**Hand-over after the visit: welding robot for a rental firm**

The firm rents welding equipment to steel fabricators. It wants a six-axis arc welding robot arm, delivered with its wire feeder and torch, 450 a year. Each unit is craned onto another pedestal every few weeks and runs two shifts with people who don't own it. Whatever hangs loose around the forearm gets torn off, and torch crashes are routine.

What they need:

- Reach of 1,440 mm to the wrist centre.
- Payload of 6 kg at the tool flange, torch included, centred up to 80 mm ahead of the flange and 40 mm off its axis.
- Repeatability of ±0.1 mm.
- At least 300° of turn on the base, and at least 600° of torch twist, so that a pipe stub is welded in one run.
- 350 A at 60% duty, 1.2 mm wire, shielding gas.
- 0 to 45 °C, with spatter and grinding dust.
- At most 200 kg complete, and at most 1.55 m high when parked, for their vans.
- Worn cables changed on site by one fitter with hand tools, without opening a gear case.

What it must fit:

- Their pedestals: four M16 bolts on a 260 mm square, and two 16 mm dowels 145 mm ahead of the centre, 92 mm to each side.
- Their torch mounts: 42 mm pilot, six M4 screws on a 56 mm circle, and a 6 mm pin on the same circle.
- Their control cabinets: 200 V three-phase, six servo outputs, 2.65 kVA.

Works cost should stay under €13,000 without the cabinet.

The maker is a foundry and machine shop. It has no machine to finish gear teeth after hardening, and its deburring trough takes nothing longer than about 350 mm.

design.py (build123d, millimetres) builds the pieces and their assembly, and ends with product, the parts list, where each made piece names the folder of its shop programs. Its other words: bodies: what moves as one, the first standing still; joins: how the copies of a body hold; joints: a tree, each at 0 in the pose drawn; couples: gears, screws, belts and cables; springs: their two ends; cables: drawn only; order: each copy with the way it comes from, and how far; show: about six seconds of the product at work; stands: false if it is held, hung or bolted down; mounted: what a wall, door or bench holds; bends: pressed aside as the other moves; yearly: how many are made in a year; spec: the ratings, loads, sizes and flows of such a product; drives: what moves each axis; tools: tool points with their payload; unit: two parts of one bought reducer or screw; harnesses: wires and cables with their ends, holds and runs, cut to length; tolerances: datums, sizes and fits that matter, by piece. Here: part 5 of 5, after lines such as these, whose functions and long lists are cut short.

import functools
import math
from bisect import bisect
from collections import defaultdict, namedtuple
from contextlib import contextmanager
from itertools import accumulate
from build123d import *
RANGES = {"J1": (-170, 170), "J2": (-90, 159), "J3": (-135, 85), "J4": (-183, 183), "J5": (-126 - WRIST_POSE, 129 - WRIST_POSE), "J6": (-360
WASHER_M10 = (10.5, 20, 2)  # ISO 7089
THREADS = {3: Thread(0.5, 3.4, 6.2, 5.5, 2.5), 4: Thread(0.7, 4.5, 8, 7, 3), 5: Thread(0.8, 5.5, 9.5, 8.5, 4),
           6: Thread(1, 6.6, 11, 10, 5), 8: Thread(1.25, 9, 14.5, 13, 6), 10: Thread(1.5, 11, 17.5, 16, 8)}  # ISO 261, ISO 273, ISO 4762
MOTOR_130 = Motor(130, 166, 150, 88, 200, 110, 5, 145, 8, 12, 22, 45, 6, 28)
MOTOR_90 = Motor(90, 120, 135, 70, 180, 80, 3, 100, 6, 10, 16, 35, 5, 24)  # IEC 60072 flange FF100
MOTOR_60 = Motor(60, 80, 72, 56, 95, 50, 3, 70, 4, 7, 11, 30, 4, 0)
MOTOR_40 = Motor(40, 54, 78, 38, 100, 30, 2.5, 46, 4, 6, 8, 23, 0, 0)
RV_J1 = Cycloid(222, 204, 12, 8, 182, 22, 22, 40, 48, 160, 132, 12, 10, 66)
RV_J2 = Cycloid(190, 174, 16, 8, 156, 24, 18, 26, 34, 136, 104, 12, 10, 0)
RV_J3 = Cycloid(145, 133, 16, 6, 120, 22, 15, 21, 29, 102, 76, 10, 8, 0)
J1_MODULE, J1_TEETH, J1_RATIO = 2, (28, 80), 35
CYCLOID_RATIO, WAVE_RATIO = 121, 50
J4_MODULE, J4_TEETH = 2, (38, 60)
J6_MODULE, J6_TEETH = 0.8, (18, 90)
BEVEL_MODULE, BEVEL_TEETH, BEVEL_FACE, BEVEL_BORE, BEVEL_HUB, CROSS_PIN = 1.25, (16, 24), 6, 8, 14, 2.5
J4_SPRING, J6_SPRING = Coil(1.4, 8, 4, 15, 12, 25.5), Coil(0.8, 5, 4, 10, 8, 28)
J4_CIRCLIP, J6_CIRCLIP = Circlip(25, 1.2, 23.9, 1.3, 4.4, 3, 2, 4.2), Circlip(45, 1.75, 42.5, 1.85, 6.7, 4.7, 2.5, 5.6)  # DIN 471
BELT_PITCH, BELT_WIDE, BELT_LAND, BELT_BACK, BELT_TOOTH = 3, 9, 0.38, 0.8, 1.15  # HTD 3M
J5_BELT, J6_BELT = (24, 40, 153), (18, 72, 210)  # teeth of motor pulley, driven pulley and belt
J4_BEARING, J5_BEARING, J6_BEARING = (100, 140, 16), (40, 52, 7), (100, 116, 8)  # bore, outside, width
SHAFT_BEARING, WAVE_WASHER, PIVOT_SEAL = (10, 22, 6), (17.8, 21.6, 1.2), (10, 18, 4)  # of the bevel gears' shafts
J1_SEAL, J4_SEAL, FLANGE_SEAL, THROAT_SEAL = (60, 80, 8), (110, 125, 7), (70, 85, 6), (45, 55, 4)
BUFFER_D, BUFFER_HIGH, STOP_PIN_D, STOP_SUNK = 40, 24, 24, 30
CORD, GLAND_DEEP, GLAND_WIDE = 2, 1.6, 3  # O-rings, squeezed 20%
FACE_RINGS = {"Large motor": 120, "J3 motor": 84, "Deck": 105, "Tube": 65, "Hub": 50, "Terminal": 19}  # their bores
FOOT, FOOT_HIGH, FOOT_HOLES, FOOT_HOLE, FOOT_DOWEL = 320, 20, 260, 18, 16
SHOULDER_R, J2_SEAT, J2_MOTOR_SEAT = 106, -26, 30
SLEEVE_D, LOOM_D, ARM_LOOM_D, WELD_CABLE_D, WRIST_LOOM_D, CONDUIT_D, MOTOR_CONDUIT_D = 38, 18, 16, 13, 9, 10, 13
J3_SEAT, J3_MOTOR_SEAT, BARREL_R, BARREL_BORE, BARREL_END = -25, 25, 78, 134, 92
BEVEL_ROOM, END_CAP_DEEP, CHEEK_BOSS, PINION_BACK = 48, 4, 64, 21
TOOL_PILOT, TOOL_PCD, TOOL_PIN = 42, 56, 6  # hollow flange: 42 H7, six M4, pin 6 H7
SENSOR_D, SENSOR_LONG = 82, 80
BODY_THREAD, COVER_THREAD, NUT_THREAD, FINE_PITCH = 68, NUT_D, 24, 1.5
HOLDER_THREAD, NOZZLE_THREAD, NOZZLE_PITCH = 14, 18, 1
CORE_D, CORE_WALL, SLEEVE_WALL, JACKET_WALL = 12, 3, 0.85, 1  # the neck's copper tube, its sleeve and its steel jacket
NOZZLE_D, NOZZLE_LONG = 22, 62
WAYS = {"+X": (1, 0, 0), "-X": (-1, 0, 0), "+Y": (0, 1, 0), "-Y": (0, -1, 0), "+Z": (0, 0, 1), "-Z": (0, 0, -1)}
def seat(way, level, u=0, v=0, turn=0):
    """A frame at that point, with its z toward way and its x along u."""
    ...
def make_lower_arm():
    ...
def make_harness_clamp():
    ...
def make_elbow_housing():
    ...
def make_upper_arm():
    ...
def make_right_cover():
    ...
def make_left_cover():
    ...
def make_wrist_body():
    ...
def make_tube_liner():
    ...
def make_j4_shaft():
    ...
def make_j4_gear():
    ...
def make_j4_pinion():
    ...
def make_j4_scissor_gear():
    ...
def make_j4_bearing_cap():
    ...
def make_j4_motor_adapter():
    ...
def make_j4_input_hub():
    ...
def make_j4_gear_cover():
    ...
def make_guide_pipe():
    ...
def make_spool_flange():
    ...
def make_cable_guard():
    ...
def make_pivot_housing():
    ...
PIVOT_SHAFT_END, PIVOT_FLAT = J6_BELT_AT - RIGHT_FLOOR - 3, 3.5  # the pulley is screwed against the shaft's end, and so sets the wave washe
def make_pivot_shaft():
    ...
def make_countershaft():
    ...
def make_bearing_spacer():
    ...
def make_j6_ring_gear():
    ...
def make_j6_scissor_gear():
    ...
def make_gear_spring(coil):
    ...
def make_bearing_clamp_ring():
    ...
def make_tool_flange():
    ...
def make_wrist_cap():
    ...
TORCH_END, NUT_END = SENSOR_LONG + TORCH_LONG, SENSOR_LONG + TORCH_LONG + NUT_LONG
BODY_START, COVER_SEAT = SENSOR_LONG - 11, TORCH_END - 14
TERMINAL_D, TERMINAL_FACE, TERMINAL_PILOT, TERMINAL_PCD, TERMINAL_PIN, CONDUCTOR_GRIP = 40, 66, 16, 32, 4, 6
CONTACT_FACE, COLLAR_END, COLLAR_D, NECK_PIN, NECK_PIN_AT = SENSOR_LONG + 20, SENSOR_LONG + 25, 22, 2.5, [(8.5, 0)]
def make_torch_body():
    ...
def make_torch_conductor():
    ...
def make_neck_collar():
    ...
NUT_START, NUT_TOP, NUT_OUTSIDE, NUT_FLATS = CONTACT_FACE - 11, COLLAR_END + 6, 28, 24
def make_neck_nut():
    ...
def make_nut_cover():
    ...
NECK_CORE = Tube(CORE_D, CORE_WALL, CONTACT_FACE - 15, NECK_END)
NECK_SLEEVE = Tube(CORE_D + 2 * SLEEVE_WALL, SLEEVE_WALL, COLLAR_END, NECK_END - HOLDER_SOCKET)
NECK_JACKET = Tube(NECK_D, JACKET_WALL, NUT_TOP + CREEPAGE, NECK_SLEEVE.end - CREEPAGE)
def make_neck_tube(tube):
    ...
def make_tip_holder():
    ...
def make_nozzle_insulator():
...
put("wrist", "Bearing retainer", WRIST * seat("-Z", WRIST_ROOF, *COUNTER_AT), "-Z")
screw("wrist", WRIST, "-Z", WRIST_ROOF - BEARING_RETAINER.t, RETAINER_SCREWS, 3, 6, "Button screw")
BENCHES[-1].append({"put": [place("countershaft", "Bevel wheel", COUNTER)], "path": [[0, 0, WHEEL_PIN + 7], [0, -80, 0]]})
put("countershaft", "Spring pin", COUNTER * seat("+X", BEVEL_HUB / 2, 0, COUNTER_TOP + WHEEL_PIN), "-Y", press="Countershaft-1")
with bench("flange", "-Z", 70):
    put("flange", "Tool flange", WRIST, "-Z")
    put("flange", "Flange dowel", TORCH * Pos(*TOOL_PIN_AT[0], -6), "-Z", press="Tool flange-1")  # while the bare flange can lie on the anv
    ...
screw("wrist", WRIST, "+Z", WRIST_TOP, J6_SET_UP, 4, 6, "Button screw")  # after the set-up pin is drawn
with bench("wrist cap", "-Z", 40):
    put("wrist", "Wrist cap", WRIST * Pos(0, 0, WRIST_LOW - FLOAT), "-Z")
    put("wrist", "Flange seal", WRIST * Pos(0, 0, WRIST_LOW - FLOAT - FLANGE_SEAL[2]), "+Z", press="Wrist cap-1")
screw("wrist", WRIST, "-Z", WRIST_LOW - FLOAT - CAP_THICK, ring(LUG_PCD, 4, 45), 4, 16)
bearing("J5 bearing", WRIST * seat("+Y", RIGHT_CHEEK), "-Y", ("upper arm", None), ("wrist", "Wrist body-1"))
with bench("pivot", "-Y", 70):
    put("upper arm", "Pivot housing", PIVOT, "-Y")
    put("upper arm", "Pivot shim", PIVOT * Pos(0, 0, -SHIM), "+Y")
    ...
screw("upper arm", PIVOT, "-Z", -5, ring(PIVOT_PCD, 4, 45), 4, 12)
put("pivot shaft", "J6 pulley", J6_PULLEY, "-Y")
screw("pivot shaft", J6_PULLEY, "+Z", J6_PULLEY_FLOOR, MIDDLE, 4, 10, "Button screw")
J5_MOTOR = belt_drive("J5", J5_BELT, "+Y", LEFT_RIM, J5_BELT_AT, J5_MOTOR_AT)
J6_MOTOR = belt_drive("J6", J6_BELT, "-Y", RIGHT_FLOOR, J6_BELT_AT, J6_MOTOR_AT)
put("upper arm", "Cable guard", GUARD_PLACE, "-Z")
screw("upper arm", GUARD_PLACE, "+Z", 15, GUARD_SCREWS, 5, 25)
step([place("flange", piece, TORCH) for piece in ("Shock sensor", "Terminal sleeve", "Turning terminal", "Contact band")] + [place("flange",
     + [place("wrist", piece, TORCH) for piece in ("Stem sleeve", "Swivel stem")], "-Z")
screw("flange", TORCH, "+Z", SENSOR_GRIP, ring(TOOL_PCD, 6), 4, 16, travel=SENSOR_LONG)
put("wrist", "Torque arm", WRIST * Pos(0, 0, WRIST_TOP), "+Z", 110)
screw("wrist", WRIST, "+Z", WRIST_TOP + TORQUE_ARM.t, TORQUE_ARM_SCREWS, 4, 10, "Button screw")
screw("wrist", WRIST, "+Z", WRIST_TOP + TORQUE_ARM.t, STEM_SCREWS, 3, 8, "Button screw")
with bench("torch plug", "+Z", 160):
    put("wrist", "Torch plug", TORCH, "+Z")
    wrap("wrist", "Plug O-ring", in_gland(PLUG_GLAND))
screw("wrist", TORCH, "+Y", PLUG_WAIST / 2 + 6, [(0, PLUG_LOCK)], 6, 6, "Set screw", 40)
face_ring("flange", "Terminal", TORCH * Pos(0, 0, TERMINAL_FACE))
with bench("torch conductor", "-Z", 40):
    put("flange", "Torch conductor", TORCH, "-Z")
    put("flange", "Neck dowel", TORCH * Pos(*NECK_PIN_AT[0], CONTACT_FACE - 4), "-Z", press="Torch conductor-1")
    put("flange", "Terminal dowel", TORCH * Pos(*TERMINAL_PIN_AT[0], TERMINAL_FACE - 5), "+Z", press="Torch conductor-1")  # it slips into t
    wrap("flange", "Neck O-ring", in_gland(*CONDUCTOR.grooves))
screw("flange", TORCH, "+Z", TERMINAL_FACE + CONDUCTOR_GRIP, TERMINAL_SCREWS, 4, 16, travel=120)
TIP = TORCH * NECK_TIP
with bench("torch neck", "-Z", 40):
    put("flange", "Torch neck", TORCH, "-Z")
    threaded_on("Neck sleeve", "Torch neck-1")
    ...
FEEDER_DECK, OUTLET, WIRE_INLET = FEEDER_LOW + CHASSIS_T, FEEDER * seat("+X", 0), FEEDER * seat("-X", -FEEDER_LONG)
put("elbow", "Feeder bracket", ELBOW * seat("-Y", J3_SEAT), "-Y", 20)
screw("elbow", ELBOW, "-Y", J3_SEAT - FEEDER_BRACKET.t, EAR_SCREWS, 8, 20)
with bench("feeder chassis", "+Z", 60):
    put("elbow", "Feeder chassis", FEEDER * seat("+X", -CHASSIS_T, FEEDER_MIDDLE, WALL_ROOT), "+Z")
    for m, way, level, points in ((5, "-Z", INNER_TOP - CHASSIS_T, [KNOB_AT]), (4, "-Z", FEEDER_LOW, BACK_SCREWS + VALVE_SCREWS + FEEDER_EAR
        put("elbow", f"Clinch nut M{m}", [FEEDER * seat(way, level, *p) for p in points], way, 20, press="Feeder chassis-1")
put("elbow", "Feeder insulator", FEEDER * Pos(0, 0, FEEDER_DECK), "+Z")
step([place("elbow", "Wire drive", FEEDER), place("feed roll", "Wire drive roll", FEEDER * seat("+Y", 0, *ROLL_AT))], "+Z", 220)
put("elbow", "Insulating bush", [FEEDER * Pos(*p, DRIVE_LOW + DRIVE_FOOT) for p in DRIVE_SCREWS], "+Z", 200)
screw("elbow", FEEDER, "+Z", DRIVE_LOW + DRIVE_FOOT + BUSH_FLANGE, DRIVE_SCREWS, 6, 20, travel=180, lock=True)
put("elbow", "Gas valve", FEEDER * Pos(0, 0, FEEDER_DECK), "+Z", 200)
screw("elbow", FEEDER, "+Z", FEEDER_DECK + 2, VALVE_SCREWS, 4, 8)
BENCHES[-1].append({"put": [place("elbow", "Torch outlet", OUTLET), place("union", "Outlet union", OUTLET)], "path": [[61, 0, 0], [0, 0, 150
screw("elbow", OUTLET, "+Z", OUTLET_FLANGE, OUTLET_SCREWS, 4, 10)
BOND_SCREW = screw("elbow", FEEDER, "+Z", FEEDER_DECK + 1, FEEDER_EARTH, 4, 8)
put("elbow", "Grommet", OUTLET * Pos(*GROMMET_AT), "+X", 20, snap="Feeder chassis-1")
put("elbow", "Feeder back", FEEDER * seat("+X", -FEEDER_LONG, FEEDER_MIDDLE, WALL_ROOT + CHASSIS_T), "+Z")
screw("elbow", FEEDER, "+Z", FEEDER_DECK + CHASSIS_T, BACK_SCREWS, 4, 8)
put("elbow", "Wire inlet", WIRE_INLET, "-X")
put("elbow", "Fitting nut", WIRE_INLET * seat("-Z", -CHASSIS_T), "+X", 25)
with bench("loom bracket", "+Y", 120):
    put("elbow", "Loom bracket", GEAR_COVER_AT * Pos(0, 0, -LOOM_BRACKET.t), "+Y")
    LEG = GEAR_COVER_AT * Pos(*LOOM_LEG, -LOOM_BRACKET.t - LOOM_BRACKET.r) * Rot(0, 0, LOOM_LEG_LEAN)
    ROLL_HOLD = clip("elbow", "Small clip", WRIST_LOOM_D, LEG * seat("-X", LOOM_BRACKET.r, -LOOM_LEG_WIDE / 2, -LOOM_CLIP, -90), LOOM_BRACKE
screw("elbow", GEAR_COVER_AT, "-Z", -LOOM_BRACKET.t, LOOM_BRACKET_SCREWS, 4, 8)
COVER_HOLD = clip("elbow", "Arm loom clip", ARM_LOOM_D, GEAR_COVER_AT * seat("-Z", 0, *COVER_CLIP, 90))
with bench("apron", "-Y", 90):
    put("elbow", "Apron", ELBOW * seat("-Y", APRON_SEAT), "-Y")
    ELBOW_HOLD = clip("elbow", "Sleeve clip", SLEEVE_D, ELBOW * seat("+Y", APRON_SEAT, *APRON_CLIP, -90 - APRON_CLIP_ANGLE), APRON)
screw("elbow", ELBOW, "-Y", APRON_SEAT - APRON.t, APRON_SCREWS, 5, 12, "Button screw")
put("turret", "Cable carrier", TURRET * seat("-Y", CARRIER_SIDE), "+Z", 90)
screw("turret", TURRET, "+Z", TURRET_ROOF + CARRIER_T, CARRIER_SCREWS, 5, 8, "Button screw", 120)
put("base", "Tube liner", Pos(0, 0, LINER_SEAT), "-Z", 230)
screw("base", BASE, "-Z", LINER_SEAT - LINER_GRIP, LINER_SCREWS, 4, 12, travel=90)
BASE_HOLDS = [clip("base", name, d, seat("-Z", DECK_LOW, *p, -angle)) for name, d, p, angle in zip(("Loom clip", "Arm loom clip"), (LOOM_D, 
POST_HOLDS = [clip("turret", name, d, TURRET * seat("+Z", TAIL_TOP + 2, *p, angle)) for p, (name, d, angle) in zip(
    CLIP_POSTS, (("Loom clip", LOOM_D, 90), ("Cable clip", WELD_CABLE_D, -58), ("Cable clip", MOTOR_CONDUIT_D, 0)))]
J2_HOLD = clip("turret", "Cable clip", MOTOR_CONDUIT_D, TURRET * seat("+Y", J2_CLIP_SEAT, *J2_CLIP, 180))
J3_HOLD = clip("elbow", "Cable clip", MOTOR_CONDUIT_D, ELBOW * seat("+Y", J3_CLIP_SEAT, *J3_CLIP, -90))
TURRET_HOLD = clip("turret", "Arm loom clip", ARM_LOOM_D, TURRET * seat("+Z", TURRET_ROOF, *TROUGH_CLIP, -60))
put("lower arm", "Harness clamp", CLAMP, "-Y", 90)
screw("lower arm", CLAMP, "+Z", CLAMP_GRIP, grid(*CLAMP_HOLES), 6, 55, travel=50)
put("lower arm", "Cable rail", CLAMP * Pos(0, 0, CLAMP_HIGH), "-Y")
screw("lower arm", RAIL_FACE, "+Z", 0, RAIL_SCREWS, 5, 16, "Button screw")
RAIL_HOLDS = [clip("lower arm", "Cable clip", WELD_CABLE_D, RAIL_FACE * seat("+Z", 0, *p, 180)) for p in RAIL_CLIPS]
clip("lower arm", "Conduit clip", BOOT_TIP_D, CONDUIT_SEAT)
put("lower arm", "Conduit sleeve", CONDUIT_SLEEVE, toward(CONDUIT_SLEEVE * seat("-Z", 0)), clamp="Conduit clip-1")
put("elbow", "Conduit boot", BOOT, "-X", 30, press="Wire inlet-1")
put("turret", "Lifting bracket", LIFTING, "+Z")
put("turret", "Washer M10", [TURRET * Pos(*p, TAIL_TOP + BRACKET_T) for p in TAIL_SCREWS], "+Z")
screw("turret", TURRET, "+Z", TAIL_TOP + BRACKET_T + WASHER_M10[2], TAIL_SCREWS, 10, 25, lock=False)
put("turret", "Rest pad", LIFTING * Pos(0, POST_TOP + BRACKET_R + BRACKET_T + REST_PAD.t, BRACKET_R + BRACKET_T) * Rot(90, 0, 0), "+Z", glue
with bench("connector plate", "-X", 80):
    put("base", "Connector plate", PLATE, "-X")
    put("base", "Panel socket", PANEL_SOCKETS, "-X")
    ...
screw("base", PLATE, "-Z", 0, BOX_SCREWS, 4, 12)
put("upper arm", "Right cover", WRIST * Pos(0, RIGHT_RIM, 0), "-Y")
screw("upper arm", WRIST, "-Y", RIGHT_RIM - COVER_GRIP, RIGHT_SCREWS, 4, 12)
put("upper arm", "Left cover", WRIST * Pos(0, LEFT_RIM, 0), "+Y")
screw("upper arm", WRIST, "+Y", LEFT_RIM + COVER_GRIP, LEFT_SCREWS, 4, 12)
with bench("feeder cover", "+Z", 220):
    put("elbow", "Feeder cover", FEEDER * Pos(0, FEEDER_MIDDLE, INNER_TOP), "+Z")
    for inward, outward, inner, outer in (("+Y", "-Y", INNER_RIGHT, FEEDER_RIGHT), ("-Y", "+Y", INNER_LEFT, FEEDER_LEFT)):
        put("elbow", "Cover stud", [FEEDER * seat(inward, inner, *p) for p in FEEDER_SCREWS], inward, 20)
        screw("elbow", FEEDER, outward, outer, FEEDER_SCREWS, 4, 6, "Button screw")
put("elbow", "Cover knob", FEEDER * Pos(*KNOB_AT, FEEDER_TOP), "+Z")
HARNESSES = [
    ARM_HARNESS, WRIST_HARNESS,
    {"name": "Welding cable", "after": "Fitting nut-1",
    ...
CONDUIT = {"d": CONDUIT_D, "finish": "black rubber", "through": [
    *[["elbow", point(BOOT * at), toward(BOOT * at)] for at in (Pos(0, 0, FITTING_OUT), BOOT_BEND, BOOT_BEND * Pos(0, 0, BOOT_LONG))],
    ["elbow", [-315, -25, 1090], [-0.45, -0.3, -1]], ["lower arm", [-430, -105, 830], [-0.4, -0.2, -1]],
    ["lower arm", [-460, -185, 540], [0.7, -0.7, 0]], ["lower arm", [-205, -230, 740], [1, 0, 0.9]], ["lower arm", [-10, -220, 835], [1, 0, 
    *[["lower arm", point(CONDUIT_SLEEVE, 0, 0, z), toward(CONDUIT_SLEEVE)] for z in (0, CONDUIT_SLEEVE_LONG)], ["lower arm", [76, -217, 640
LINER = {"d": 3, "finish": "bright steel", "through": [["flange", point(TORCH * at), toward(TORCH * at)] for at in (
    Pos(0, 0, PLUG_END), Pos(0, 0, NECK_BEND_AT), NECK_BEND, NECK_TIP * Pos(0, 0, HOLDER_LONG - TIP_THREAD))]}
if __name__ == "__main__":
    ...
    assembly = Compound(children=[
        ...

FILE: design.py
        *[at * make_cap_screw(8, 30) for at in PLACES["Screw M8x30"]],  # Screw M8x30
        PLACES["Screw M6x40"][0] * make_cap_screw(6, 40),  # Screw M6x40-1
        *[at * make_cap_screw(8, 12) for at in PLACES["Screw M8x12 with thread lock"]],  # Screw M8x12 with thread lock
        PLACES["Lower arm"][0] * make_lower_arm(),  # Lower arm-1
        *[at * make_hole_plug() for at in PLACES["Hole plug"]],  # Hole plug
        *[at * make_o_ring(FACE_RINGS["Hub"]) for at in PLACES["Hub O-ring"]],  # Hub O-ring
        *[at * make_cap_screw(10, 45) for at in PLACES["Screw M10x45"]],  # Screw M10x45
        PLACES["Elbow housing"][0] * make_elbow_housing(),  # Elbow housing-1
        PLACES["J3 reducer case"][0] * make_reducer_case(RV_J3),  # J3 reducer case-1
        PLACES["J3 reducer output"][0] * make_reducer_output(RV_J3, MOTOR_90),  # J3 reducer output-1
        PLACES["J3 reducer input gear"][0] * make_input_gear(MOTOR_90),  # J3 reducer input gear-1
        PLACES["J3 O-ring"][0] * make_o_ring(RV_J3.body - 2 * CORD),  # J3 O-ring-1
        *[at * make_cap_screw(6, 30) for at in PLACES["Screw M6x30"]],  # Screw M6x30
        PLACES["J3 motor O-ring"][0] * make_o_ring(FACE_RINGS["J3 motor"]),  # J3 motor O-ring-1
        PLACES["J3 motor case"][0] * make_motor_case(MOTOR_90),  # J3 motor case-1
        PLACES["J3 motor rotor"][0] * make_motor_rotor(MOTOR_90),  # J3 motor rotor-1
        PLACES["Screw M5x40"][0] * make_cap_screw(5, 40),  # Screw M5x40-1
        PLACES["J4 bearing inner ring"][0] * make_inner_ring(*J4_BEARING),  # J4 bearing inner ring-1
        PLACES["J4 bearing outer ring"][0] * make_outer_ring(*J4_BEARING),  # J4 bearing outer ring-1
        PLACES["J4 bearing cap"][0] * make_j4_bearing_cap(),  # J4 bearing cap-1
        *[at * make_cap_screw(5, 25) for at in PLACES["Screw M5x25"]],  # Screw M5x25
        *[at * make_lip_seal(*J4_SEAL) for at in PLACES["J4 seal"]],  # J4 seal
        *[at * make_cap_screw(8, 45) for at in PLACES["Screw M8x45"]],  # Screw M8x45
        PLACES["Upper arm"][0] * make_upper_arm(),  # Upper arm-1
        PLACES["J4 shaft"][0] * make_j4_shaft(),  # J4 shaft-1
        PLACES["Guide pipe"][0] * make_guide_pipe(),  # Guide pipe-1
        PLACES["Spool flange"][0] * make_spool_flange(),  # Spool flange-1
        PLACES["J4 gear"][0] * make_j4_gear(),  # J4 gear-1
        *[at * make_dowel(5, 16) for at in PLACES["Cover dowel"]],  # Cover dowel
        PLACES["J4 gear cover"][0] * make_j4_gear_cover(),  # J4 gear cover-1
        *[at * make_wave_housing() for at in PLACES["Wave reducer housing"]],  # Wave reducer housing
        *[at * make_wave_output() for at in PLACES["Wave reducer output"]],  # Wave reducer output
        *[at * make_wave_input() for at in PLACES["Wave reducer input"]],  # Wave reducer input
        PLACES["J4 pinion"][0] * make_j4_pinion(),  # J4 pinion-1
        *[at * make_gear_spring(J4_SPRING) for at in PLACES["J4 gear spring"]],  # J4 gear spring
        PLACES["J4 scissor gear"][0] * make_j4_scissor_gear(),  # J4 scissor gear-1
        PLACES["J4 circlip"][0] * make_circlip(J4_CIRCLIP),  # J4 circlip-1
        *[at * make_cap_screw(3, 12) for at in PLACES["Screw M3x12"]],  # Screw M3x12
        PLACES["J4 input hub"][0] * make_j4_input_hub(),  # J4 input hub-1
        *[at * make_cap_screw(3, 10) for at in PLACES["Screw M3x10"]],  # Screw M3x10
        PLACES["J4 motor adapter"][0] * make_j4_motor_adapter(),  # J4 motor adapter-1
        *[at * make_cap_screw(3, 30) for at in PLACES["Screw M3x30"]],  # Screw M3x30
        PLACES["J4 motor case"][0] * make_motor_case(MOTOR_60),  # J4 motor case-1
        PLACES["J4 motor rotor"][0] * make_motor_rotor(MOTOR_60),  # J4 motor rotor-1
        *[at * make_cap_screw(4, 16) for at in PLACES["Screw M4x16"]],  # Screw M4x16
        PLACES["Wrist body"][0] * make_wrist_body(),  # Wrist body-1
        PLACES["Throat seal"][0] * make_lip_seal(*THROAT_SEAL),  # Throat seal-1
        *[at * make_button_screw(6, 6) for at in PLACES["Button screw M6x6 with thread lock"]],  # Button screw M6x6 with thread lock
        PLACES["End cap"][0] * make_end_cap(),  # End cap-1
        PLACES["Countershaft"][0] * make_countershaft(),  # Countershaft-1
        *[at * make_inner_ring(*SHAFT_BEARING) for at in PLACES["Shaft bearing inner ring"]],  # Shaft bearing inner ring
        *[at * make_outer_ring(*SHAFT_BEARING) for at in PLACES["Shaft bearing outer ring"]],  # Shaft bearing outer ring
        *[at * make_wave_washer() for at in PLACES["Wave washer"]],  # Wave washer
        *[at * make_spring_pin() for at in PLACES["Spring pin"]],  # Spring pin
        PLACES["Bearing spacer"][0] * make_bearing_spacer(),  # Bearing spacer-1
        PLACES["Bevel wheel"][0] * make_bevel_wheel(),  # Bevel wheel-1
        PLACES["Bearing retainer"][0] * make_bearing_retainer(),  # Bearing retainer-1
        *[at * make_button_screw(3, 6) for at in PLACES["Button screw M3x6 with thread lock"]],  # Button screw M3x6 with thread lock
        PLACES["Tool flange"][0] * make_tool_flange(),  # Tool flange-1
        PLACES["J6 bearing inner ring"][0] * make_inner_ring(*J6_BEARING),  # J6 bearing inner ring-1
        PLACES["J6 bearing outer ring"][0] * make_outer_ring(*J6_BEARING),  # J6 bearing outer ring-1
        PLACES["Bearing clamp ring"][0] * make_bearing_clamp_ring(),  # Bearing clamp ring-1
        *[at * make_cap_screw(3, 8) for at in PLACES["Screw M3x8 with thread lock"]],  # Screw M3x8 with thread lock
        PLACES["J6 ring gear"][0] * make_j6_ring_gear(),  # J6 ring gear-1
        *[at * make_gear_spring(J6_SPRING) for at in PLACES["J6 gear spring"]],  # J6 gear spring
        PLACES["J6 scissor gear"][0] * make_j6_scissor_gear(),  # J6 scissor gear-1
        PLACES["J6 circlip"][0] * make_circlip(J6_CIRCLIP),  # J6 circlip-1
        PLACES["Wrist cap"][0] * make_wrist_cap(),  # Wrist cap-1
        PLACES["Flange seal"][0] * make_lip_seal(*FLANGE_SEAL),  # Flange seal-1
        PLACES["J5 bearing inner ring"][0] * make_inner_ring(*J5_BEARING),  # J5 bearing inner ring-1
        PLACES["J5 bearing outer ring"][0] * make_outer_ring(*J5_BEARING),  # J5 bearing outer ring-1
        *[at * make_cap_screw(3, 20) for at in PLACES["Screw M3x20"]],  # Screw M3x20
        PLACES["J5 pulley"][0] * make_j5_pulley(),  # J5 pulley-1
        PLACES["Pivot housing"][0] * make_pivot_housing(),  # Pivot housing-1
        PLACES["Pivot shim"][0] * make_pivot_shim(),  # Pivot shim-1
        PLACES["Pivot seal"][0] * make_lip_seal(*PIVOT_SEAL),  # Pivot seal-1
        PLACES["Pivot shaft"][0] * make_pivot_shaft(),  # Pivot shaft-1
        PLACES["Bevel pinion"][0] * make_bevel_pinion(),  # Bevel pinion-1
        PLACES["J6 pulley"][0] * make_j6_pulley(),  # J6 pulley-1

        *[at * make_button_screw(4, 10) for at in PLACES["Button screw M4x10 with thread lock"]],  # Button screw M4x10 with thread lock
        *[at * make_motor_case(MOTOR_40) for at in PLACES["Wrist motor case"]],  # Wrist motor case
        *[at * make_motor_rotor(MOTOR_40) for at in PLACES["Wrist motor rotor"]],  # Wrist motor rotor
        *[at * make_wrist_motor_plate() for at in PLACES["Wrist motor plate"]],  # Wrist motor plate
        *[at * make_cap_screw(4, 10) for at in PLACES["Screw M4x10 with thread lock"]],  # Screw M4x10 with thread lock
        PLACES["J5 motor pulley"][0] * make_motor_pulley(J5_BELT[0]),  # J5 motor pulley-1
        *[at * make_set_screw(3, 4) for at in PLACES["Set screw M3x4 with thread lock"]],  # Set screw M3x4 with thread lock
        *[at * make_washer(4.3, 9, 0.8) for at in PLACES["Washer M4"]],  # Washer M4
        PLACES["J5 belt"][0] * make_belt(J5_BELT),  # J5 belt-1
        PLACES["J6 motor pulley"][0] * make_motor_pulley(J6_BELT[0]),  # J6 motor pulley-1
        PLACES["J6 belt"][0] * make_belt(J6_BELT),  # J6 belt-1
        PLACES["Cable guard"][0] * make_cable_guard(),  # Cable guard-1
        PLACES["Flange dowel"][0] * make_dowel(TOOL_PIN, 12),  # Flange dowel-1
        PLACES["Shock sensor"][0] * make_shock_sensor(),  # Shock sensor-1
        PLACES["Swivel stem"][0] * make_swivel_stem(),  # Swivel stem-1
        PLACES["Stem sleeve"][0] * make_stem_sleeve(),  # Stem sleeve-1
        PLACES["Contact band"][0] * make_contact_band(),  # Contact band-1
        PLACES["Stem O-ring"][0] * make_o_ring(STEM_NOSE - 0.4),  # Stem O-ring-1
        PLACES["Turning terminal"][0] * make_turning_terminal(),  # Turning terminal-1
        PLACES["Terminal sleeve"][0] * make_terminal_sleeve(),  # Terminal sleeve-1
        PLACES["Torch plug"][0] * make_torch_plug(),  # Torch plug-1
        PLACES["Plug O-ring"][0] * make_o_ring(PLUG_D - 2 * CORD),  # Plug O-ring-1
        PLACES["Set screw M6x6 with thread lock"][0] * make_set_screw(6, 6),  # Set screw M6x6 with thread lock-1
        PLACES["Terminal dowel"][0] * make_dowel(TERMINAL_PIN, 10),  # Terminal dowel-1
        PLACES["Terminal O-ring"][0] * make_o_ring(FACE_RINGS["Terminal"]),  # Terminal O-ring-1
        PLACES["Torque arm"][0] * make_torque_arm(),  # Torque arm-1
        *[at * make_button_screw(3, 8) for at in PLACES["Button screw M3x8 with thread lock"]],  # Button screw M3x8 with thread lock
        PLACES["Torch body"][0] * make_torch_body(),  # Torch body-1
        PLACES["Torch conductor"][0] * make_torch_conductor(),  # Torch conductor-1
        PLACES["Neck dowel"][0] * make_dowel(NECK_PIN, 8),  # Neck dowel-1
        PLACES["Neck O-ring"][0] * make_o_ring(CORE_D),  # Neck O-ring-1
        PLACES["Torch neck"][0] * make_neck_tube(NECK_CORE),  # Torch neck-1
        PLACES["Neck sleeve"][0] * make_neck_tube(NECK_SLEEVE),  # Neck sleeve-1
        PLACES["Neck jacket"][0] * make_neck_tube(NECK_JACKET),  # Neck jacket-1
        PLACES["Nut cover"][0] * make_nut_cover(),  # Nut cover-1
        PLACES["Neck collar"][0] * make_neck_collar(),  # Neck collar-1
        PLACES["Tip holder"][0] * make_tip_holder(),  # Tip holder-1
        PLACES["Neck nut"][0] * make_neck_nut(),  # Neck nut-1
        PLACES["Contact tip"][0] * make_contact_tip(),  # Contact tip-1
        PLACES["Nozzle insulator"][0] * make_nozzle_insulator(),  # Nozzle insulator-1
        PLACES["Gas nozzle"][0] * make_gas_nozzle(),  # Gas nozzle-1
        PLACES["Feeder bracket"][0] * make_feeder_bracket(),  # Feeder bracket-1
        *[at * make_cap_screw(8, 20) for at in PLACES["Screw M8x20 with thread lock"]],  # Screw M8x20 with thread lock
        PLACES["Feeder insulator"][0] * make_feeder_insulator(),  # Feeder insulator-1
        PLACES["Feeder chassis"][0] * make_feeder_chassis(),  # Feeder chassis-1
        PLACES["Clinch nut M5"][0] * make_clinch_nut(5),  # Clinch nut M5-1
        *[at * make_clinch_nut(4) for at in PLACES["Clinch nut M4"]],  # Clinch nut M4
        PLACES["Wire drive"][0] * make_wire_drive(),  # Wire drive-1
        PLACES["Wire drive roll"][0] * make_feed_roll(),  # Wire drive roll-1
        *[at * make_insulating_bush() for at in PLACES["Insulating bush"]],  # Insulating bush
        *[at * make_cap_screw(6, 20) for at in PLACES["Screw M6x20 with thread lock"]],  # Screw M6x20 with thread lock
        PLACES["Gas valve"][0] * make_gas_valve(),  # Gas valve-1
        *[at * make_cap_screw(4, 8) for at in PLACES["Screw M4x8 with thread lock"]],  # Screw M4x8 with thread lock
        PLACES["Torch outlet"][0] * make_torch_outlet(),  # Torch outlet-1
        PLACES["Grommet"][0] * make_grommet(),  # Grommet-1
        PLACES["Feeder back"][0] * make_feeder_back(),  # Feeder back-1
        PLACES["Outlet union"][0] * make_outlet_union(),  # Outlet union-1
        PLACES["Wire inlet"][0] * make_bulkhead_fitting(),  # Wire inlet-1
        *[at * make_nut(12, 18, 6) for at in PLACES["Fitting nut"]],  # Fitting nut
        PLACES["Loom bracket"][0] * make_loom_bracket(),  # Loom bracket-1
        PLACES["Cable carrier"][0] * make_cable_carrier(),  # Cable carrier-1
        PLACES["Tube liner"][0] * make_tube_liner(),  # Tube liner-1
        PLACES["Small clip"][0] * make_p_clip(WRIST_LOOM_D),  # Small clip-1
        *[at * make_button_screw(5, 10) for at in PLACES["Button screw M5x10 with thread lock"]],  # Button screw M5x10 with thread lock
        *[at * make_nut(5, 8, 4.7) for at in PLACES["Clip nut"]],  # Clip nut
        *[at * make_p_clip(ARM_LOOM_D) for at in PLACES["Arm loom clip"]],  # Arm loom clip
        *[at * make_button_screw(5, 8) for at in PLACES["Button screw M5x8 with thread lock"]],  # Button screw M5x8 with thread lock
        PLACES["Apron"][0] * make_apron(),  # Apron-1
        PLACES["Sleeve clip"][0] * make_p_clip(SLEEVE_D),  # Sleeve clip-1
        *[at * make_button_screw(5, 12) for at in PLACES["Button screw M5x12 with thread lock"]],  # Button screw M5x12 with thread lock
        *[at * make_p_clip(LOOM_D) for at in PLACES["Loom clip"]],  # Loom clip
        *[at * make_p_clip(WELD_CABLE_D) for at in PLACES["Cable clip"]],  # Cable clip
        PLACES["Harness clamp"][0] * make_harness_clamp(),  # Harness clamp-1
        *[at * make_cap_screw(6, 55) for at in PLACES["Screw M6x55"]],  # Screw M6x55
        PLACES["Cable rail"][0] * make_cable_rail(),  # Cable rail-1
        *[at * make_button_screw(5, 16) for at in PLACES["Button screw M5x16"]],  # Button screw M5x16
        PLACES["Conduit clip"][0] * make_p_clip(BOOT_TIP_D),  # Conduit clip-1
        PLACES["Conduit sleeve"][0] * make_conduit_sleeve(),  # Conduit sleeve-1
        PLACES["Conduit boot"][0] * make_conduit_boot(),  # Conduit boot-1
        PLACES["Lifting bracket"][0] * make_lifting_bracket(),  # Lifting bracket-1
        *[at * make_washer(*WASHER_M10) for at in PLACES["Washer M10"]],  # Washer M10
        *[at * make_cap_screw(10, 25) for at in PLACES["Screw M10x25"]],  # Screw M10x25
        PLACES["Rest pad"][0] * make_rest_pad(),  # Rest pad-1
        PLACES["Connector plate"][0] * make_connector_plate(),  # Connector plate-1
        *[at * make_panel_socket() for at in PLACES["Panel socket"]],  # Panel socket
        PLACES["Welding socket"][0] * make_weld_socket(),  # Welding socket-1
        PLACES["Socket nut"][0] * make_nut(WELD_SOCKET_THREAD, *SOCKET_NUT),  # Socket nut-1
        PLACES["Bulkhead fitting"][0] * make_bulkhead_fitting(),  # Bulkhead fitting-1
        *[at * make_board_spacer() for at in PLACES["Board spacer"]],  # Board spacer
        PLACES["Battery board"][0] * make_battery_board(),  # Battery board-1
        PLACES["Battery clip"][0] * make_p_clip(BATTERY_D),  # Battery clip-1
        PLACES["Battery"][0] * make_battery(),  # Battery-1
        PLACES["Right cover"][0] * make_right_cover(),  # Right cover-1
        PLACES["Left cover"][0] * make_left_cover(),  # Left cover-1
        PLACES["Feeder cover"][0] * make_feeder_cover(),  # Feeder cover-1
        *[at * make_washer(4, STUD_D, STUD_LONG) for at in PLACES["Cover stud"]],  # Cover stud
        *[at * make_button_screw(4, 6) for at in PLACES["Button screw M4x6 with thread lock"]],  # Button screw M4x6 with thread lock
        PLACES["Cover knob"][0] * make_cover_knob(),  # Cover knob-1
    ])


# ================================================================ Product
def made(material, finish, *names, **more):
    return {name: {"folder": name.lower().replace(" ", "_"), "material": material, "finish": finish, **more} for name in names}


def bought(name, material, finish, grams, threads=(), **more):
    return {"bought": name, "material": material, "finish": finish, "grams": grams, **({"threads": threads} if threads else {}), **more}


def thread(male, d, pitch, start, end):
    return [{"male": male, "d": d, "pitch": pitch, "from": [0, 0, start], "to": [0, 0, end]}]


def tapped_holes(cuts):
    return [{"male": False, "d": c.d, "pitch": THREADS[c.d].pitch, "from": point(seat(c.way, c.level, *p)), "to": point(seat(c.way, c.level, *p), 0, 0, -c.depth)}
            for c in cuts if c.kind == "tap" for p in c.points]


def servo(piece, m, rating, grams):
    name = f"AC servo motor, frame {m.square}, 200 V, {rating}, to 5000 rpm, with 24 V spring brake, shaft seal and 17-bit multi-turn absolute encoder"
    return {piece + " case": bought(name, "aluminium", BLACK, grams * 3 // 4, tapped_holes(motor_case_cuts(m))), piece + " rotor": bought(name, "steel", STEEL, grams // 4, tapped_holes(rotor_cuts(m)))}


def cycloidal(joint, rv, gear, name, grams):
    return {f"{joint} reducer case": bought(name, "alloy steel", WHITE, grams[0]), f"{joint} reducer output": bought(name, "alloy steel", STEEL, grams[1], tapped_holes(carrier_cuts(rv))),
            f"{joint} reducer {gear}": bought(name, "alloy steel", STEEL, grams[2]), f"{joint} O-ring": {"bought": f"ORING {rv.body - 2 * CORD}x{CORD}"}}


def rings(piece, name, grams=(0, 0)):
    return {f"{piece} {side} ring": bought(name, "bearing steel", "ground steel", g) if g else {"bought": name} for side, g in zip(("inner", "outer"), grams)}


def seal(size, grams):
    return bought("rotary shaft seal {} x {} x {}, type A, nbr".format(*size), "rubber", "black rubber", grams)


def belt_set(joint, teeth, driven, grams):
    return {f"{joint} belt": bought(f"timing belt HTD 3M, {BELT_WIDE} wide, endless, {teeth[2] * BELT_PITCH} long, {teeth[2]} teeth", "rubber", "black rubber", grams[2], flexible=True),
            f"{joint} motor pulley": bought(f"flanged HTD 3M pulley with hub, {teeth[0]} teeth, bore {MOTOR_40.shaft}", "aluminium", "aluminium", grams[0], tapped_holes(MOTOR_PULLEY_CUTS)),
            f"{joint} pulley": bought(f"flanged HTD 3M pulley, {teeth[1]} teeth, {driven}", "aluminium", "aluminium", grams[1])}


def hinge(name, on, moves, at, axis):
    return {"name": name, "type": "hinge", "on": on, "moves": moves, "at": list(at.position), "axis": list(WAYS[axis]), **({"range": list(RANGES[name])} if name in RANGES else {})}


def spindle(name, on, at, axis):
    return hinge(name, on, name, at, axis)


def drive(joint, piece, number, rated, peak, speed):
    return {"joint": joint, "by": [f"{piece} case-{number}", f"{piece} rotor-{number}"], "rated": rated, "peak": peak, "speed": speed, "brake": True}


def pose(*angles):
    return dict(zip(RANGES, angles))


HALF_SEAM = [(9, 33, -7, -4, -10, 45), (17, 23, 10, -13, -13, 90), (24, 6, 33, -32, -21, 135), (12, -19, 54, -33, -46, 185)]
SEAM = [(-a, b, c, -d, e, -f) for a, b, c, d, e, f in HALF_SEAM[::-1]] + [(0, 37, -13, 0, -9, 0)] + HALF_SEAM
WHITE, BLACK, STEEL = "#d8d6cc paint", "#1c1d1f paint", "bright steel"
WAVE_NAME = f"sealed hollow-shaft strain wave reducer with output bearing, size 17, {WAVE_RATIO} to 1, 16 N m"
MOUNT_NAME = "insulated torch mount with shock sensor and endless rotary joint for current, gas, wire and its own contact"
OUTLET_NAME = "rotary central torch socket 350 A, endless, for current, gas, wire and two sensor contacts on 4.8 mm tabs, with insulating flange and shrouded cable clamp"
DRIVE_NAME = "wire feed unit, 24 V 60 W motor with worm gearbox and encoder, 40 mm rolls, for 0.8 to 1.6 mm wire"
product = {
    "name": "Six-axis arc welding robot",
    "yearly": 450,
    "pieces": {
        **made("cast iron", WHITE, "Base"),
        **made("ductile iron", WHITE, "Turret"),
        **made("aluminium A356", WHITE, "Lower arm", "Harness clamp", "Elbow housing", "Upper arm", "Right cover", "Left cover", "Wrist body"),
        **made("aluminium 6061-T6", WHITE, "J4 bearing cap", "J4 gear cover", "Wrist cap"),
        **made("aluminium 6061-T6", "black anodised aluminium", "J4 motor adapter", "Guide pipe", "Spool flange"),
        **made("steel C45", STEEL, "Cable tube", "J4 shaft", "J4 input hub", "Pivot housing", "Pivot shaft", "Bearing spacer", "Bearing clamp ring", "Tool flange"),
        **made("case-hardening steel 16MnCr5", STEEL, "J1 pinion", "J4 gear", "J4 pinion", "J4 scissor gear", "Countershaft", "J6 ring gear", "J6 scissor gear"),
        **made("alloy steel 42CrMo4", WHITE, "Stop pin"),
        **made("spring steel", STEEL, "J4 gear spring", "J6 gear spring"),
        **made("acetal (POM)", "black plastic", "Cable guard", "Tube liner"),
        **made("phenolic laminate", "black plastic", "Torch body",
               threads=thread(True, BODY_THREAD, FINE_PITCH, SENSOR_LONG - 4, BODY_START) + thread(False, COVER_THREAD, FINE_PITCH, TORCH_END, COVER_SEAT + 4)),
        **made("phenolic laminate", "black plastic", "Nut cover", threads=thread(True, COVER_THREAD, FINE_PITCH, TORCH_END + 1, COVER_SEAT + 6)),
        **made("brass C360", "brass", "Torch conductor", threads=thread(True, NUT_THREAD, FINE_PITCH, NUT_START - 3, CONTACT_FACE)),
        **made("brass C360", "brass", "Neck nut", threads=thread(False, NUT_THREAD, FINE_PITCH, NUT_START, CONTACT_FACE + 1.5)),
        **made("brass C360", "brass", "Neck collar"),
        **made("brass C360", "brass", "Tip holder", threads=thread(True, HOLDER_THREAD, NOZZLE_PITCH, 5, 16)),
        **made("brass C360", "brass", "Gas nozzle", threads=thread(False, NOZZLE_THREAD, NOZZLE_PITCH, 4, 18)),
        **made("copper", "copper", "Torch neck", set=True),
        **made("stainless steel 304", "blackened steel", "Neck jacket", set=True),
        **made("phenolic laminate", "brown plastic", "Feeder insulator"),
        **made("mild steel S235", "#d9a410 paint", "Lifting bracket"),
        **made("mild steel S235", WHITE, "Feeder bracket", "Connector plate", "Apron"),
        **made("mild steel S235", BLACK, "Cable rail"),
        **made("steel DC01", STEEL, "Pivot shim"),
        **made("steel DC01", BLACK, "Feeder chassis", "Feeder back"),
        **made("steel DC01", "#8b8c8e paint", "Feeder cover"),
        **made("steel DC01", "zinc steel", "Wrist motor plate", "Loom bracket", "Cable carrier", "Torque arm", "Bearing retainer"),
        **made("rubber NBR", "grey rubber", "Rest pad"),
        **made("FR4", "green", "Battery board"),
        **servo("Large motor", MOTOR_130, "1.5 kW, 7.2 N m, 7.5 A", 8500),
        **servo("J3 motor", MOTOR_90, "750 W, 3.6 N m, 4 A", 4600),
        **servo("J4 motor", MOTOR_60, "200 W, 0.64 N m, 1.6 A", 1200),
        **servo("Wrist motor", MOTOR_40, "100 W, 0.32 N m, 1 A", 640),
        **cycloidal("J1", RV_J1, "centre gear", f"hollow cycloidal reducer with main bearings, {RV_J1.od} across, {J1_RATIO} to 1, 490 N m", (5200, 7900, 1500)),
        **cycloidal("J2", RV_J2, "input gear", f"cycloidal reducer with main bearings, {RV_J2.od} across, {CYCLOID_RATIO} to 1, 600 N m", (3200, 5800, 300)),
        **cycloidal("J3", RV_J3, "input gear", f"cycloidal reducer with main bearings, {RV_J3.od} across, {CYCLOID_RATIO} to 1, 245 N m", (1600, 2930, 170)),
        "Wave reducer housing": bought(WAVE_NAME, "alloy steel", "blackened steel", 680),
        "Wave reducer output": bought(WAVE_NAME, "bearing steel", STEEL, 200, tapped_holes(WAVE_OUTPUT_CUTS)),
        "Wave reducer input": bought(WAVE_NAME, "alloy steel", STEEL, 120, tapped_holes(WAVE_INPUT_CUTS)),
        **rings("J4 bearing", "crossed roller bearing {} x {} x {}, split outer ring, 31.7 kN".format(*J4_BEARING), (270, 560)),
        **rings("J6 bearing", "thin-section crossed roller bearing {} x {} x {}, 7.2 kN".format(*J6_BEARING), (50, 110)),
        **rings("J5 bearing", "sealed ball bearing 6808-2RS, {} x {} x {}".format(*J5_BEARING), (11, 22)),
        **rings("Shaft bearing", "BEARING 6900"),
        "J1 seal": seal(J1_SEAL, 36), "J4 seal": seal(J4_SEAL, 42), "Flange seal": seal(FLANGE_SEAL, 24), "Throat seal": seal(THROAT_SEAL, 7), "Pivot seal": seal(PIVOT_SEAL, 2),
        "End cap": bought(f"rubber-coated sealing end cap {BEVEL_ROOM} x {END_CAP_DEEP}, nbr", "rubber", "black rubber", 12),
        "Wave washer": bought("wave spring washer for bearing 608, 21.6 x 17.8 x 0.3, 30 N", "spring steel", STEEL, 0.3, flexible=True),
        "Spring pin": bought(f"slotted spring pin ISO 8752 {CROSS_PIN} x {BEVEL_HUB}, heavy duty, 4.38 kN", "spring steel", "blackened steel", 0.3, flexible=True),
        **{f"{joint} circlip": bought(f"shaft circlip DIN 471 {c.shaft} x {c.t}, groove {c.root} x {c.slot}", "spring steel", "blackened steel", grams)
           for joint, c, grams in (("J4", J4_CIRCLIP, 1.8), ("J6", J6_CIRCLIP, 7.5))},
        **belt_set("J5", J5_BELT, "flange bore 32", (16, 22, 9)),
        **belt_set("J6", J6_BELT, f"D-bore {SHAFT_BEARING[0]} H7, {SHAFT_BEARING[0] / 2 + PIVOT_FLAT:g} over the flat", (10, 75, 14)),

        **{f"Bevel {gear}": bought(f"bevel gear, module {BEVEL_MODULE}, {teeth} teeth, bore {BEVEL_BORE} with pin hole, hardened and lapped as a pair", "steel", STEEL, grams)
           for gear, teeth, grams in zip(("pinion", "wheel"), BEVEL_TEETH, (12, 32))},
        "Shock sensor": bought(MOUNT_NAME, "aluminium", "#3a3c40 paint", 660, thread(False, BODY_THREAD, FINE_PITCH, SENSOR_LONG, BODY_START - 2)),
        "Stem sleeve": bought(MOUNT_NAME, "FR4", "black plastic", 120, tapped_holes(STEM_SLEEVE_CUTS)),
        "Swivel stem": bought(MOUNT_NAME, "brass", "brass", 140, tapped_holes(STEM_CUTS)),
        "Contact band": bought(MOUNT_NAME, "beryllium copper", "silver", 2, flexible=True),
        "Stem O-ring": bought(MOUNT_NAME, "rubber FKM", "black rubber", 0.4),
        "Turning terminal": bought(MOUNT_NAME, "brass", "brass", 200, tapped_holes(TERMINAL_CUTS)),
        "Terminal sleeve": bought(MOUNT_NAME, "FR4", "black plastic", 23),
        "Torch plug": bought("power pin of the torch cable, 350 A, with two sensor contacts", "brass", "brass", 32),
        "Neck sleeve": bought(f"braided glass-fibre insulating sleeve {CORE_D} x {NECK_SLEEVE.wall:g}, 550 C", "glass fibre", "white", 8),
        "Nozzle insulator": bought(f"nozzle insulator M{HOLDER_THREAD} x 1 to M{NOZZLE_THREAD} x 1, mica-silicone, 500 C", "mica", "#2a211e", 14,
                                   thread(False, HOLDER_THREAD, NOZZLE_PITCH, 2, 16) + thread(True, NOZZLE_THREAD, NOZZLE_PITCH, 4, 16)),
        "Contact tip": bought("contact tip M6 for 1.2 mm wire, CuCrZr", "copper", "copper", 11, thread(True, 6, 1, 0, -TIP_THREAD)),
        "Wire drive": bought(DRIVE_NAME, "aluminium", "aluminium", 1900),
        "Wire drive roll": bought(DRIVE_NAME, "steel", STEEL, 130),
        "Gas valve": bought("solenoid gas valve 2/2, 24 V 5 W, 6 mm push-in ports", "brass", "brass", 160),
        "Torch outlet": bought(OUTLET_NAME, "brass", "black plastic", 300),
        "Outlet union": bought(OUTLET_NAME, "brass", "black plastic", 140),
        "Bulkhead fitting": bought("bulkhead quick coupling M12", "brass", "brass", 36, thread(True, 12, 1.75, 0, -FITTING_IN)),
        "Welding socket": bought("insulated welding panel socket 50-70, 350 A, with panel key and shrouded cable clamp", "brass", "black plastic", 140,
                                 thread(True, WELD_SOCKET_THREAD, FINE_PITCH, 1 - CONNECTOR_PLATE.t, -WELD_SOCKET_IN)),
        "Panel socket": bought("heavy-duty bulkhead connector, size 10 B, 42 contacts and leading earth, 250 V 10 A", "aluminium", "grey paint", 170),
        "Battery": bought("lithium battery ER17505, 3.6 V 3.4 Ah, with lead and plug", "PVC", "purple plastic", 26),
        "Stop buffer": bought(f"polyurethane buffer sleeve {STOP_PIN_D} x {BUFFER_D} x {BUFFER_HIGH}", "rubber", "#d8d6cc rubber", 23),
        **{name + " O-ring": {"bought": f"ORING {bore}x{CORD}"} for name, bore in FACE_RINGS.items()},
        "Insulating bush": bought("flanged insulating bush for M6, glass-epoxy", "FR4", "brown plastic", 1),
        "Wire inlet": bought("insulating wire inlet M12 with quick coupling for the conduit", "PA6", "black plastic", 7, thread(True, 12, 1.75, 0, -FITTING_IN)),
        "Conduit boot": bought(f"tapered rubber bend-relief boot for {CONDUIT_D} mm wire conduit", "rubber", "black rubber", 38),
        "Conduit sleeve": bought(f"rubber chafe sleeve {CONDUIT_D} x {BOOT_TIP_D} x {CONDUIT_SLEEVE_LONG}", "rubber", "black rubber", 4.5),
        "Grease nipple": bought("straight cone-head grease nipple M6 x 1", "steel", "zinc steel", 3, thread(True, 6, 1, 0, -NIPPLE_THREAD)),
        "Hole plug": bought("rubber hole plug 43 mm", "rubber", "grey rubber", 9),
        "Grommet": bought("open cable grommet, groove 25 x 2, bore 19", "rubber", "black rubber", 3),
        "Cover knob": bought(f"knurled thumb screw M5 x {KNOB_THREAD}, 26 mm head", "PA6", "black plastic", 8, thread(True, 5, 0.8, 0, -KNOB_THREAD)),
        "Board spacer": bought(f"hexagon spacer M3 x {SPACER_HIGH}, male-female", "brass", "brass", 2, thread(True, 3, 0.5, 0, -SPACER_STUD) + tapped_holes(BOARD_SPACER_CUTS)),
        **{name: bought(f"rubber-lined P-clip {d} x {CLIP_WIDE}, DIN 3016", "steel", "zinc steel", d // 2)
           for name, d in (("Small clip", WRIST_LOOM_D), ("Conduit clip", BOOT_TIP_D), ("Cable clip", WELD_CABLE_D), ("Battery clip", BATTERY_D),
                           ("Arm loom clip", ARM_LOOM_D), ("Loom clip", LOOM_D), ("Sleeve clip", SLEEVE_D))},
        "Shaft end washer": bought("shaft end washer 6.6 x 30 x 4", "steel", "blackened steel", 21),
        "Washer M4": {"bought": "ISO7089 M4"},
        "Washer M10": {"bought": "ISO7089 M10"},
        **{f"Clinch nut M{m}": bought(f"self-clinching nut M{m} for 2 mm sheet", "steel", "zinc steel", 1, thread(False, m, THREADS[m].pitch, *CLINCH_NUT)) for m in CLINCH_HOLES},
        "Clip nut": {"bought": "ISO4032 M5"},
        "Fitting nut": {"bought": "ISO4035 M12"},
        "Socket nut": bought(f"polyamide lock nut M{WELD_SOCKET_THREAD} x {FINE_PITCH}", "PA6", "black plastic", 6, thread(False, WELD_SOCKET_THREAD, FINE_PITCH, 0, SOCKET_NUT[1])),
        "Cover stud": bought(f"round threaded spacer M4, {STUD_D} x {STUD_LONG}", "steel", "zinc steel", 1, thread(False, 4, THREADS[4].pitch, 0, STUD_LONG)),
        "Plug O-ring": {"bought": f"ORING {PLUG_D - 2 * CORD}x{CORD}"},
        "Neck O-ring": bought(f"O-ring {CORE_D} x {CORD}, FKM", "rubber FKM", "black rubber", 0.3),
        "Terminal dowel": {"bought": f"ISO2338 {TERMINAL_PIN}x10"},
        "Neck dowel": {"bought": f"ISO2338 {NECK_PIN}x8"},
        "Cover dowel": {"bought": "ISO2338 5x16"},
        "Flange dowel": {"bought": f"ISO2338 {TOOL_PIN}x12"},
        **SCREWS},
    "bodies": dict(BODIES),
    "joins": JOINS,
    "joints": [
        hinge("J1", "base", "turret", TURRET, "+Z"), hinge("J2", "turret", "lower arm", ARM * Pos(0, J2_SEAT, 0), "+Y"), hinge("J3", "lower arm", "elbow", ELBOW * Pos(0, J3_SEAT, 0), "+Y"),
        hinge("J4", "elbow", "upper arm", J4_STACK, "+X"), hinge("J5", "upper arm", "wrist", WRIST, "+Y"), hinge("J6", "wrist", "flange", TORCH, "+Z"),
        spindle("J1 centre gear", "turret", TURRET, "+Z"), spindle("J1 rotor", "turret", J1_MOTOR, "+Z"),
        spindle("J2 rotor", "turret", J2_MOTOR, "+Y"), spindle("J3 rotor", "elbow", J3_MOTOR, "+Y"),
        spindle("J4 pinion", "elbow", J4_REDUCER, "+X"), spindle("J4 rotor", "elbow", J4_MOTOR, "+X"),
        spindle("J4 scissor gear", "elbow", J4_REDUCER, "+X"), spindle("J6 scissor gear", "wrist", TORCH, "+Z"),
        spindle("J5 input", "upper arm", J5_REDUCER, "+Y"), spindle("J5 rotor", "upper arm", J5_MOTOR, "+Y"),
        # The pivot shaft runs in the upper arm; its angle is counted from the wrist, where its bevel gear meshes
        spindle("countershaft", "wrist", COUNTER, "+Z"), spindle("pivot shaft", "wrist", PIVOT, "+Y"), spindle("J6 rotor", "upper arm", J6_MOTOR, "+Y"),
        spindle("feed roll", "elbow", FEEDER * seat("+Y", 0, *ROLL_AT), "+Y"), {**spindle("union", "elbow", OUTLET * Pos(0, 0, OUTLET_BODY), "+X"), "range": list(RANGES["J4"])}],
    "couples": [
        {"follows": "J1 centre gear", "drive": "J1", "ratio": J1_RATIO, "between": ["J1 reducer centre gear-1", "J1 reducer output-1"], "unit": True},
        {"follows": "J1 rotor", "drive": "J1 centre gear", "ratio": -J1_TEETH[1] / J1_TEETH[0], "between": ["J1 pinion-1", "J1 reducer centre gear-1"]},
        {"follows": "J2 rotor", "drive": "J2", "ratio": CYCLOID_RATIO, "between": ["J2 reducer input gear-1", "J2 reducer output-1"], "unit": True},
        {"follows": "J3 rotor", "drive": "J3", "ratio": -CYCLOID_RATIO, "between": ["J3 reducer input gear-1", "J3 reducer output-1"], "unit": True},
        {"follows": "J4 pinion", "drive": "J4", "ratio": -J4_TEETH[1] / J4_TEETH[0], "between": ["J4 pinion-1", "J4 gear-1"]},
        {"follows": "J4 scissor gear", "drive": "J4", "ratio": -J4_TEETH[1] / J4_TEETH[0], "between": ["J4 scissor gear-1", "J4 gear-1"]},
        {"follows": "J4 rotor", "drive": "J4 pinion", "ratio": -WAVE_RATIO, "between": ["Wave reducer input-1", "Wave reducer output-1"], "unit": True},
        {"follows": "union", "drive": "J4", "ratio": 1, "between": ["Outlet union-1", "Torch plug-1"], "cable": True},
        {"follows": "J5 input", "drive": "J5", "ratio": -WAVE_RATIO, "between": ["Wave reducer input-2", "Wave reducer output-2"], "unit": True},
        {"follows": "J5 rotor", "drive": "J5 input", "between": ["J5 motor pulley-1", "J5 pulley-1"], "belt": "J5 belt-1"},
        {"follows": "countershaft", "drive": "J6", "ratio": -J6_TEETH[1] / J6_TEETH[0], "between": ["Countershaft-1", "J6 ring gear-1"]},
        {"follows": "J6 scissor gear", "drive": "countershaft", "ratio": -J6_TEETH[0] / J6_TEETH[1], "between": ["J6 scissor gear-1", "Countershaft-1"]},
        {"follows": "pivot shaft", "drive": "countershaft", "ratio": -BEVEL_TEETH[1] / BEVEL_TEETH[0], "between": ["Bevel pinion-1", "Bevel wheel-1"]},
        # This rotor also turns with J5, which the controller makes up for
        {"follows": "J6 rotor", "drive": "pivot shaft", "between": ["J6 motor pulley-1", "J6 pulley-1"], "belt": "J6 belt-1"}],
    "springs": SPRINGS,
    "bends": [["Contact band-1", "Swivel stem-1"]],
    "drives": [
        drive("J1", "Large motor", 1, 490, 1225, 217), drive("J2", "Large motor", 2, 600, 1500, 217), drive("J3", "J3 motor", 1, 245, 612, 240),
        drive("J4", "J4 motor", 1, 24, 52, 360), drive("J5", "Wrist motor", 1, 16, 34, 320), {**drive("J6", "Wrist motor", 2, 8, 18, 950), "with": "J5"},
        {"joint": "feed roll", "by": ["Wire drive-1", "Wire drive roll-1"], "rated": 2, "peak": 5, "speed": 1050, "brake": False}],
    "tools": [{"on": "Tool flange-1", "at": point(TORCH), "payload_kg": 6}],
    "order": BENCHES[0],
    # Supplies. The cabinet and the welding source stand apart; the cabinet's stop button drops the drives' contactor and the brake relays.
    #   200 V three-phase, one servo amplifier an axis, power socket, pins 6n-5 to 6n-2:
    #       J1, J2 7.5 A (22 A peak) on AWG16; J3 4 A (12 A) on AWG18; J4 1.6 A (5 A) and J5, J6 1 A (3 A) on AWG22
    #   24 V brakes, one relay output an axis, 0.6 A each: power socket, pins 6n-1 and 6n, AWG22
    #   5 V encoders, from their amplifiers, 0.1 A each: signal socket, pins 4n-3 to 4n, two screened pairs with the serial data; drain wire on pin 30+n
    #   3.6 V encoder back-up, under 1 mA: lithium cell, through a fuse, a diode and a resistor on the battery board, AWG26
    #   24 V from the welding source: feed motor 3 A (PWM bridge), power pins 38 and 39, AWG20; gas valve 0.2 A, pins 40 and 41, AWG22
    #   5 V from the welding source: feed encoder 0.1 A, signal pins 27 to 30, two screened pairs; drain wire on pin 37
    #   24 V stop input of the controller, 20 mA: shock sensor, signal pins 25 and 26, on through the torch cable
    #   Welding current, 350 A at 60% duty: welding socket, 12 x 6 mm2 cores, splice, 70 mm2 cable, torch outlet, torch cable, stem, contact band, terminal,
    #       conductor, collar, neck, tip holder, contact tip; it returns through the work lead
    #   Protective earth: the power socket's leading contact to its own screw on the connector plate, pin 37 to the feeder's chassis, and one core to each motor
    "harnesses": HARNESSES,
    "cables": [CONDUIT, LINER],
    "show": [{"move": pose(*SEAM[0]), "seconds": 1.2},
             *[{"move": {**pose(*angles), "feed roll": 90 * k}, "seconds": 0.5, "steady": True} for k, angles in enumerate(SEAM[1:], 1)],
             {"move": pose(0, 0, 0, 0, 0, 0), "seconds": 1.2}],
    "tolerances": {"together": [["Elbow housing", "J4 gear cover"]]},
    "stands": False,
    "mounted": ["Base-1"],
    "spec": {"grams": 160000,
             "watts": 2650, "celsius": [0, 45], "mates": [["Base-1", f"holes {FOOT_HOLES}"], ["Tool flange-1", f"PCD {TOOL_PCD}"]],
             "flows": [{"of": "shielding gas", "bar": 0.01, "in": point(TORCH, 0, 0, PLUG_END + 3), "out": point(TIP, 5, 0, NOZZLE_LONG - 2), "bore": 2}]}}
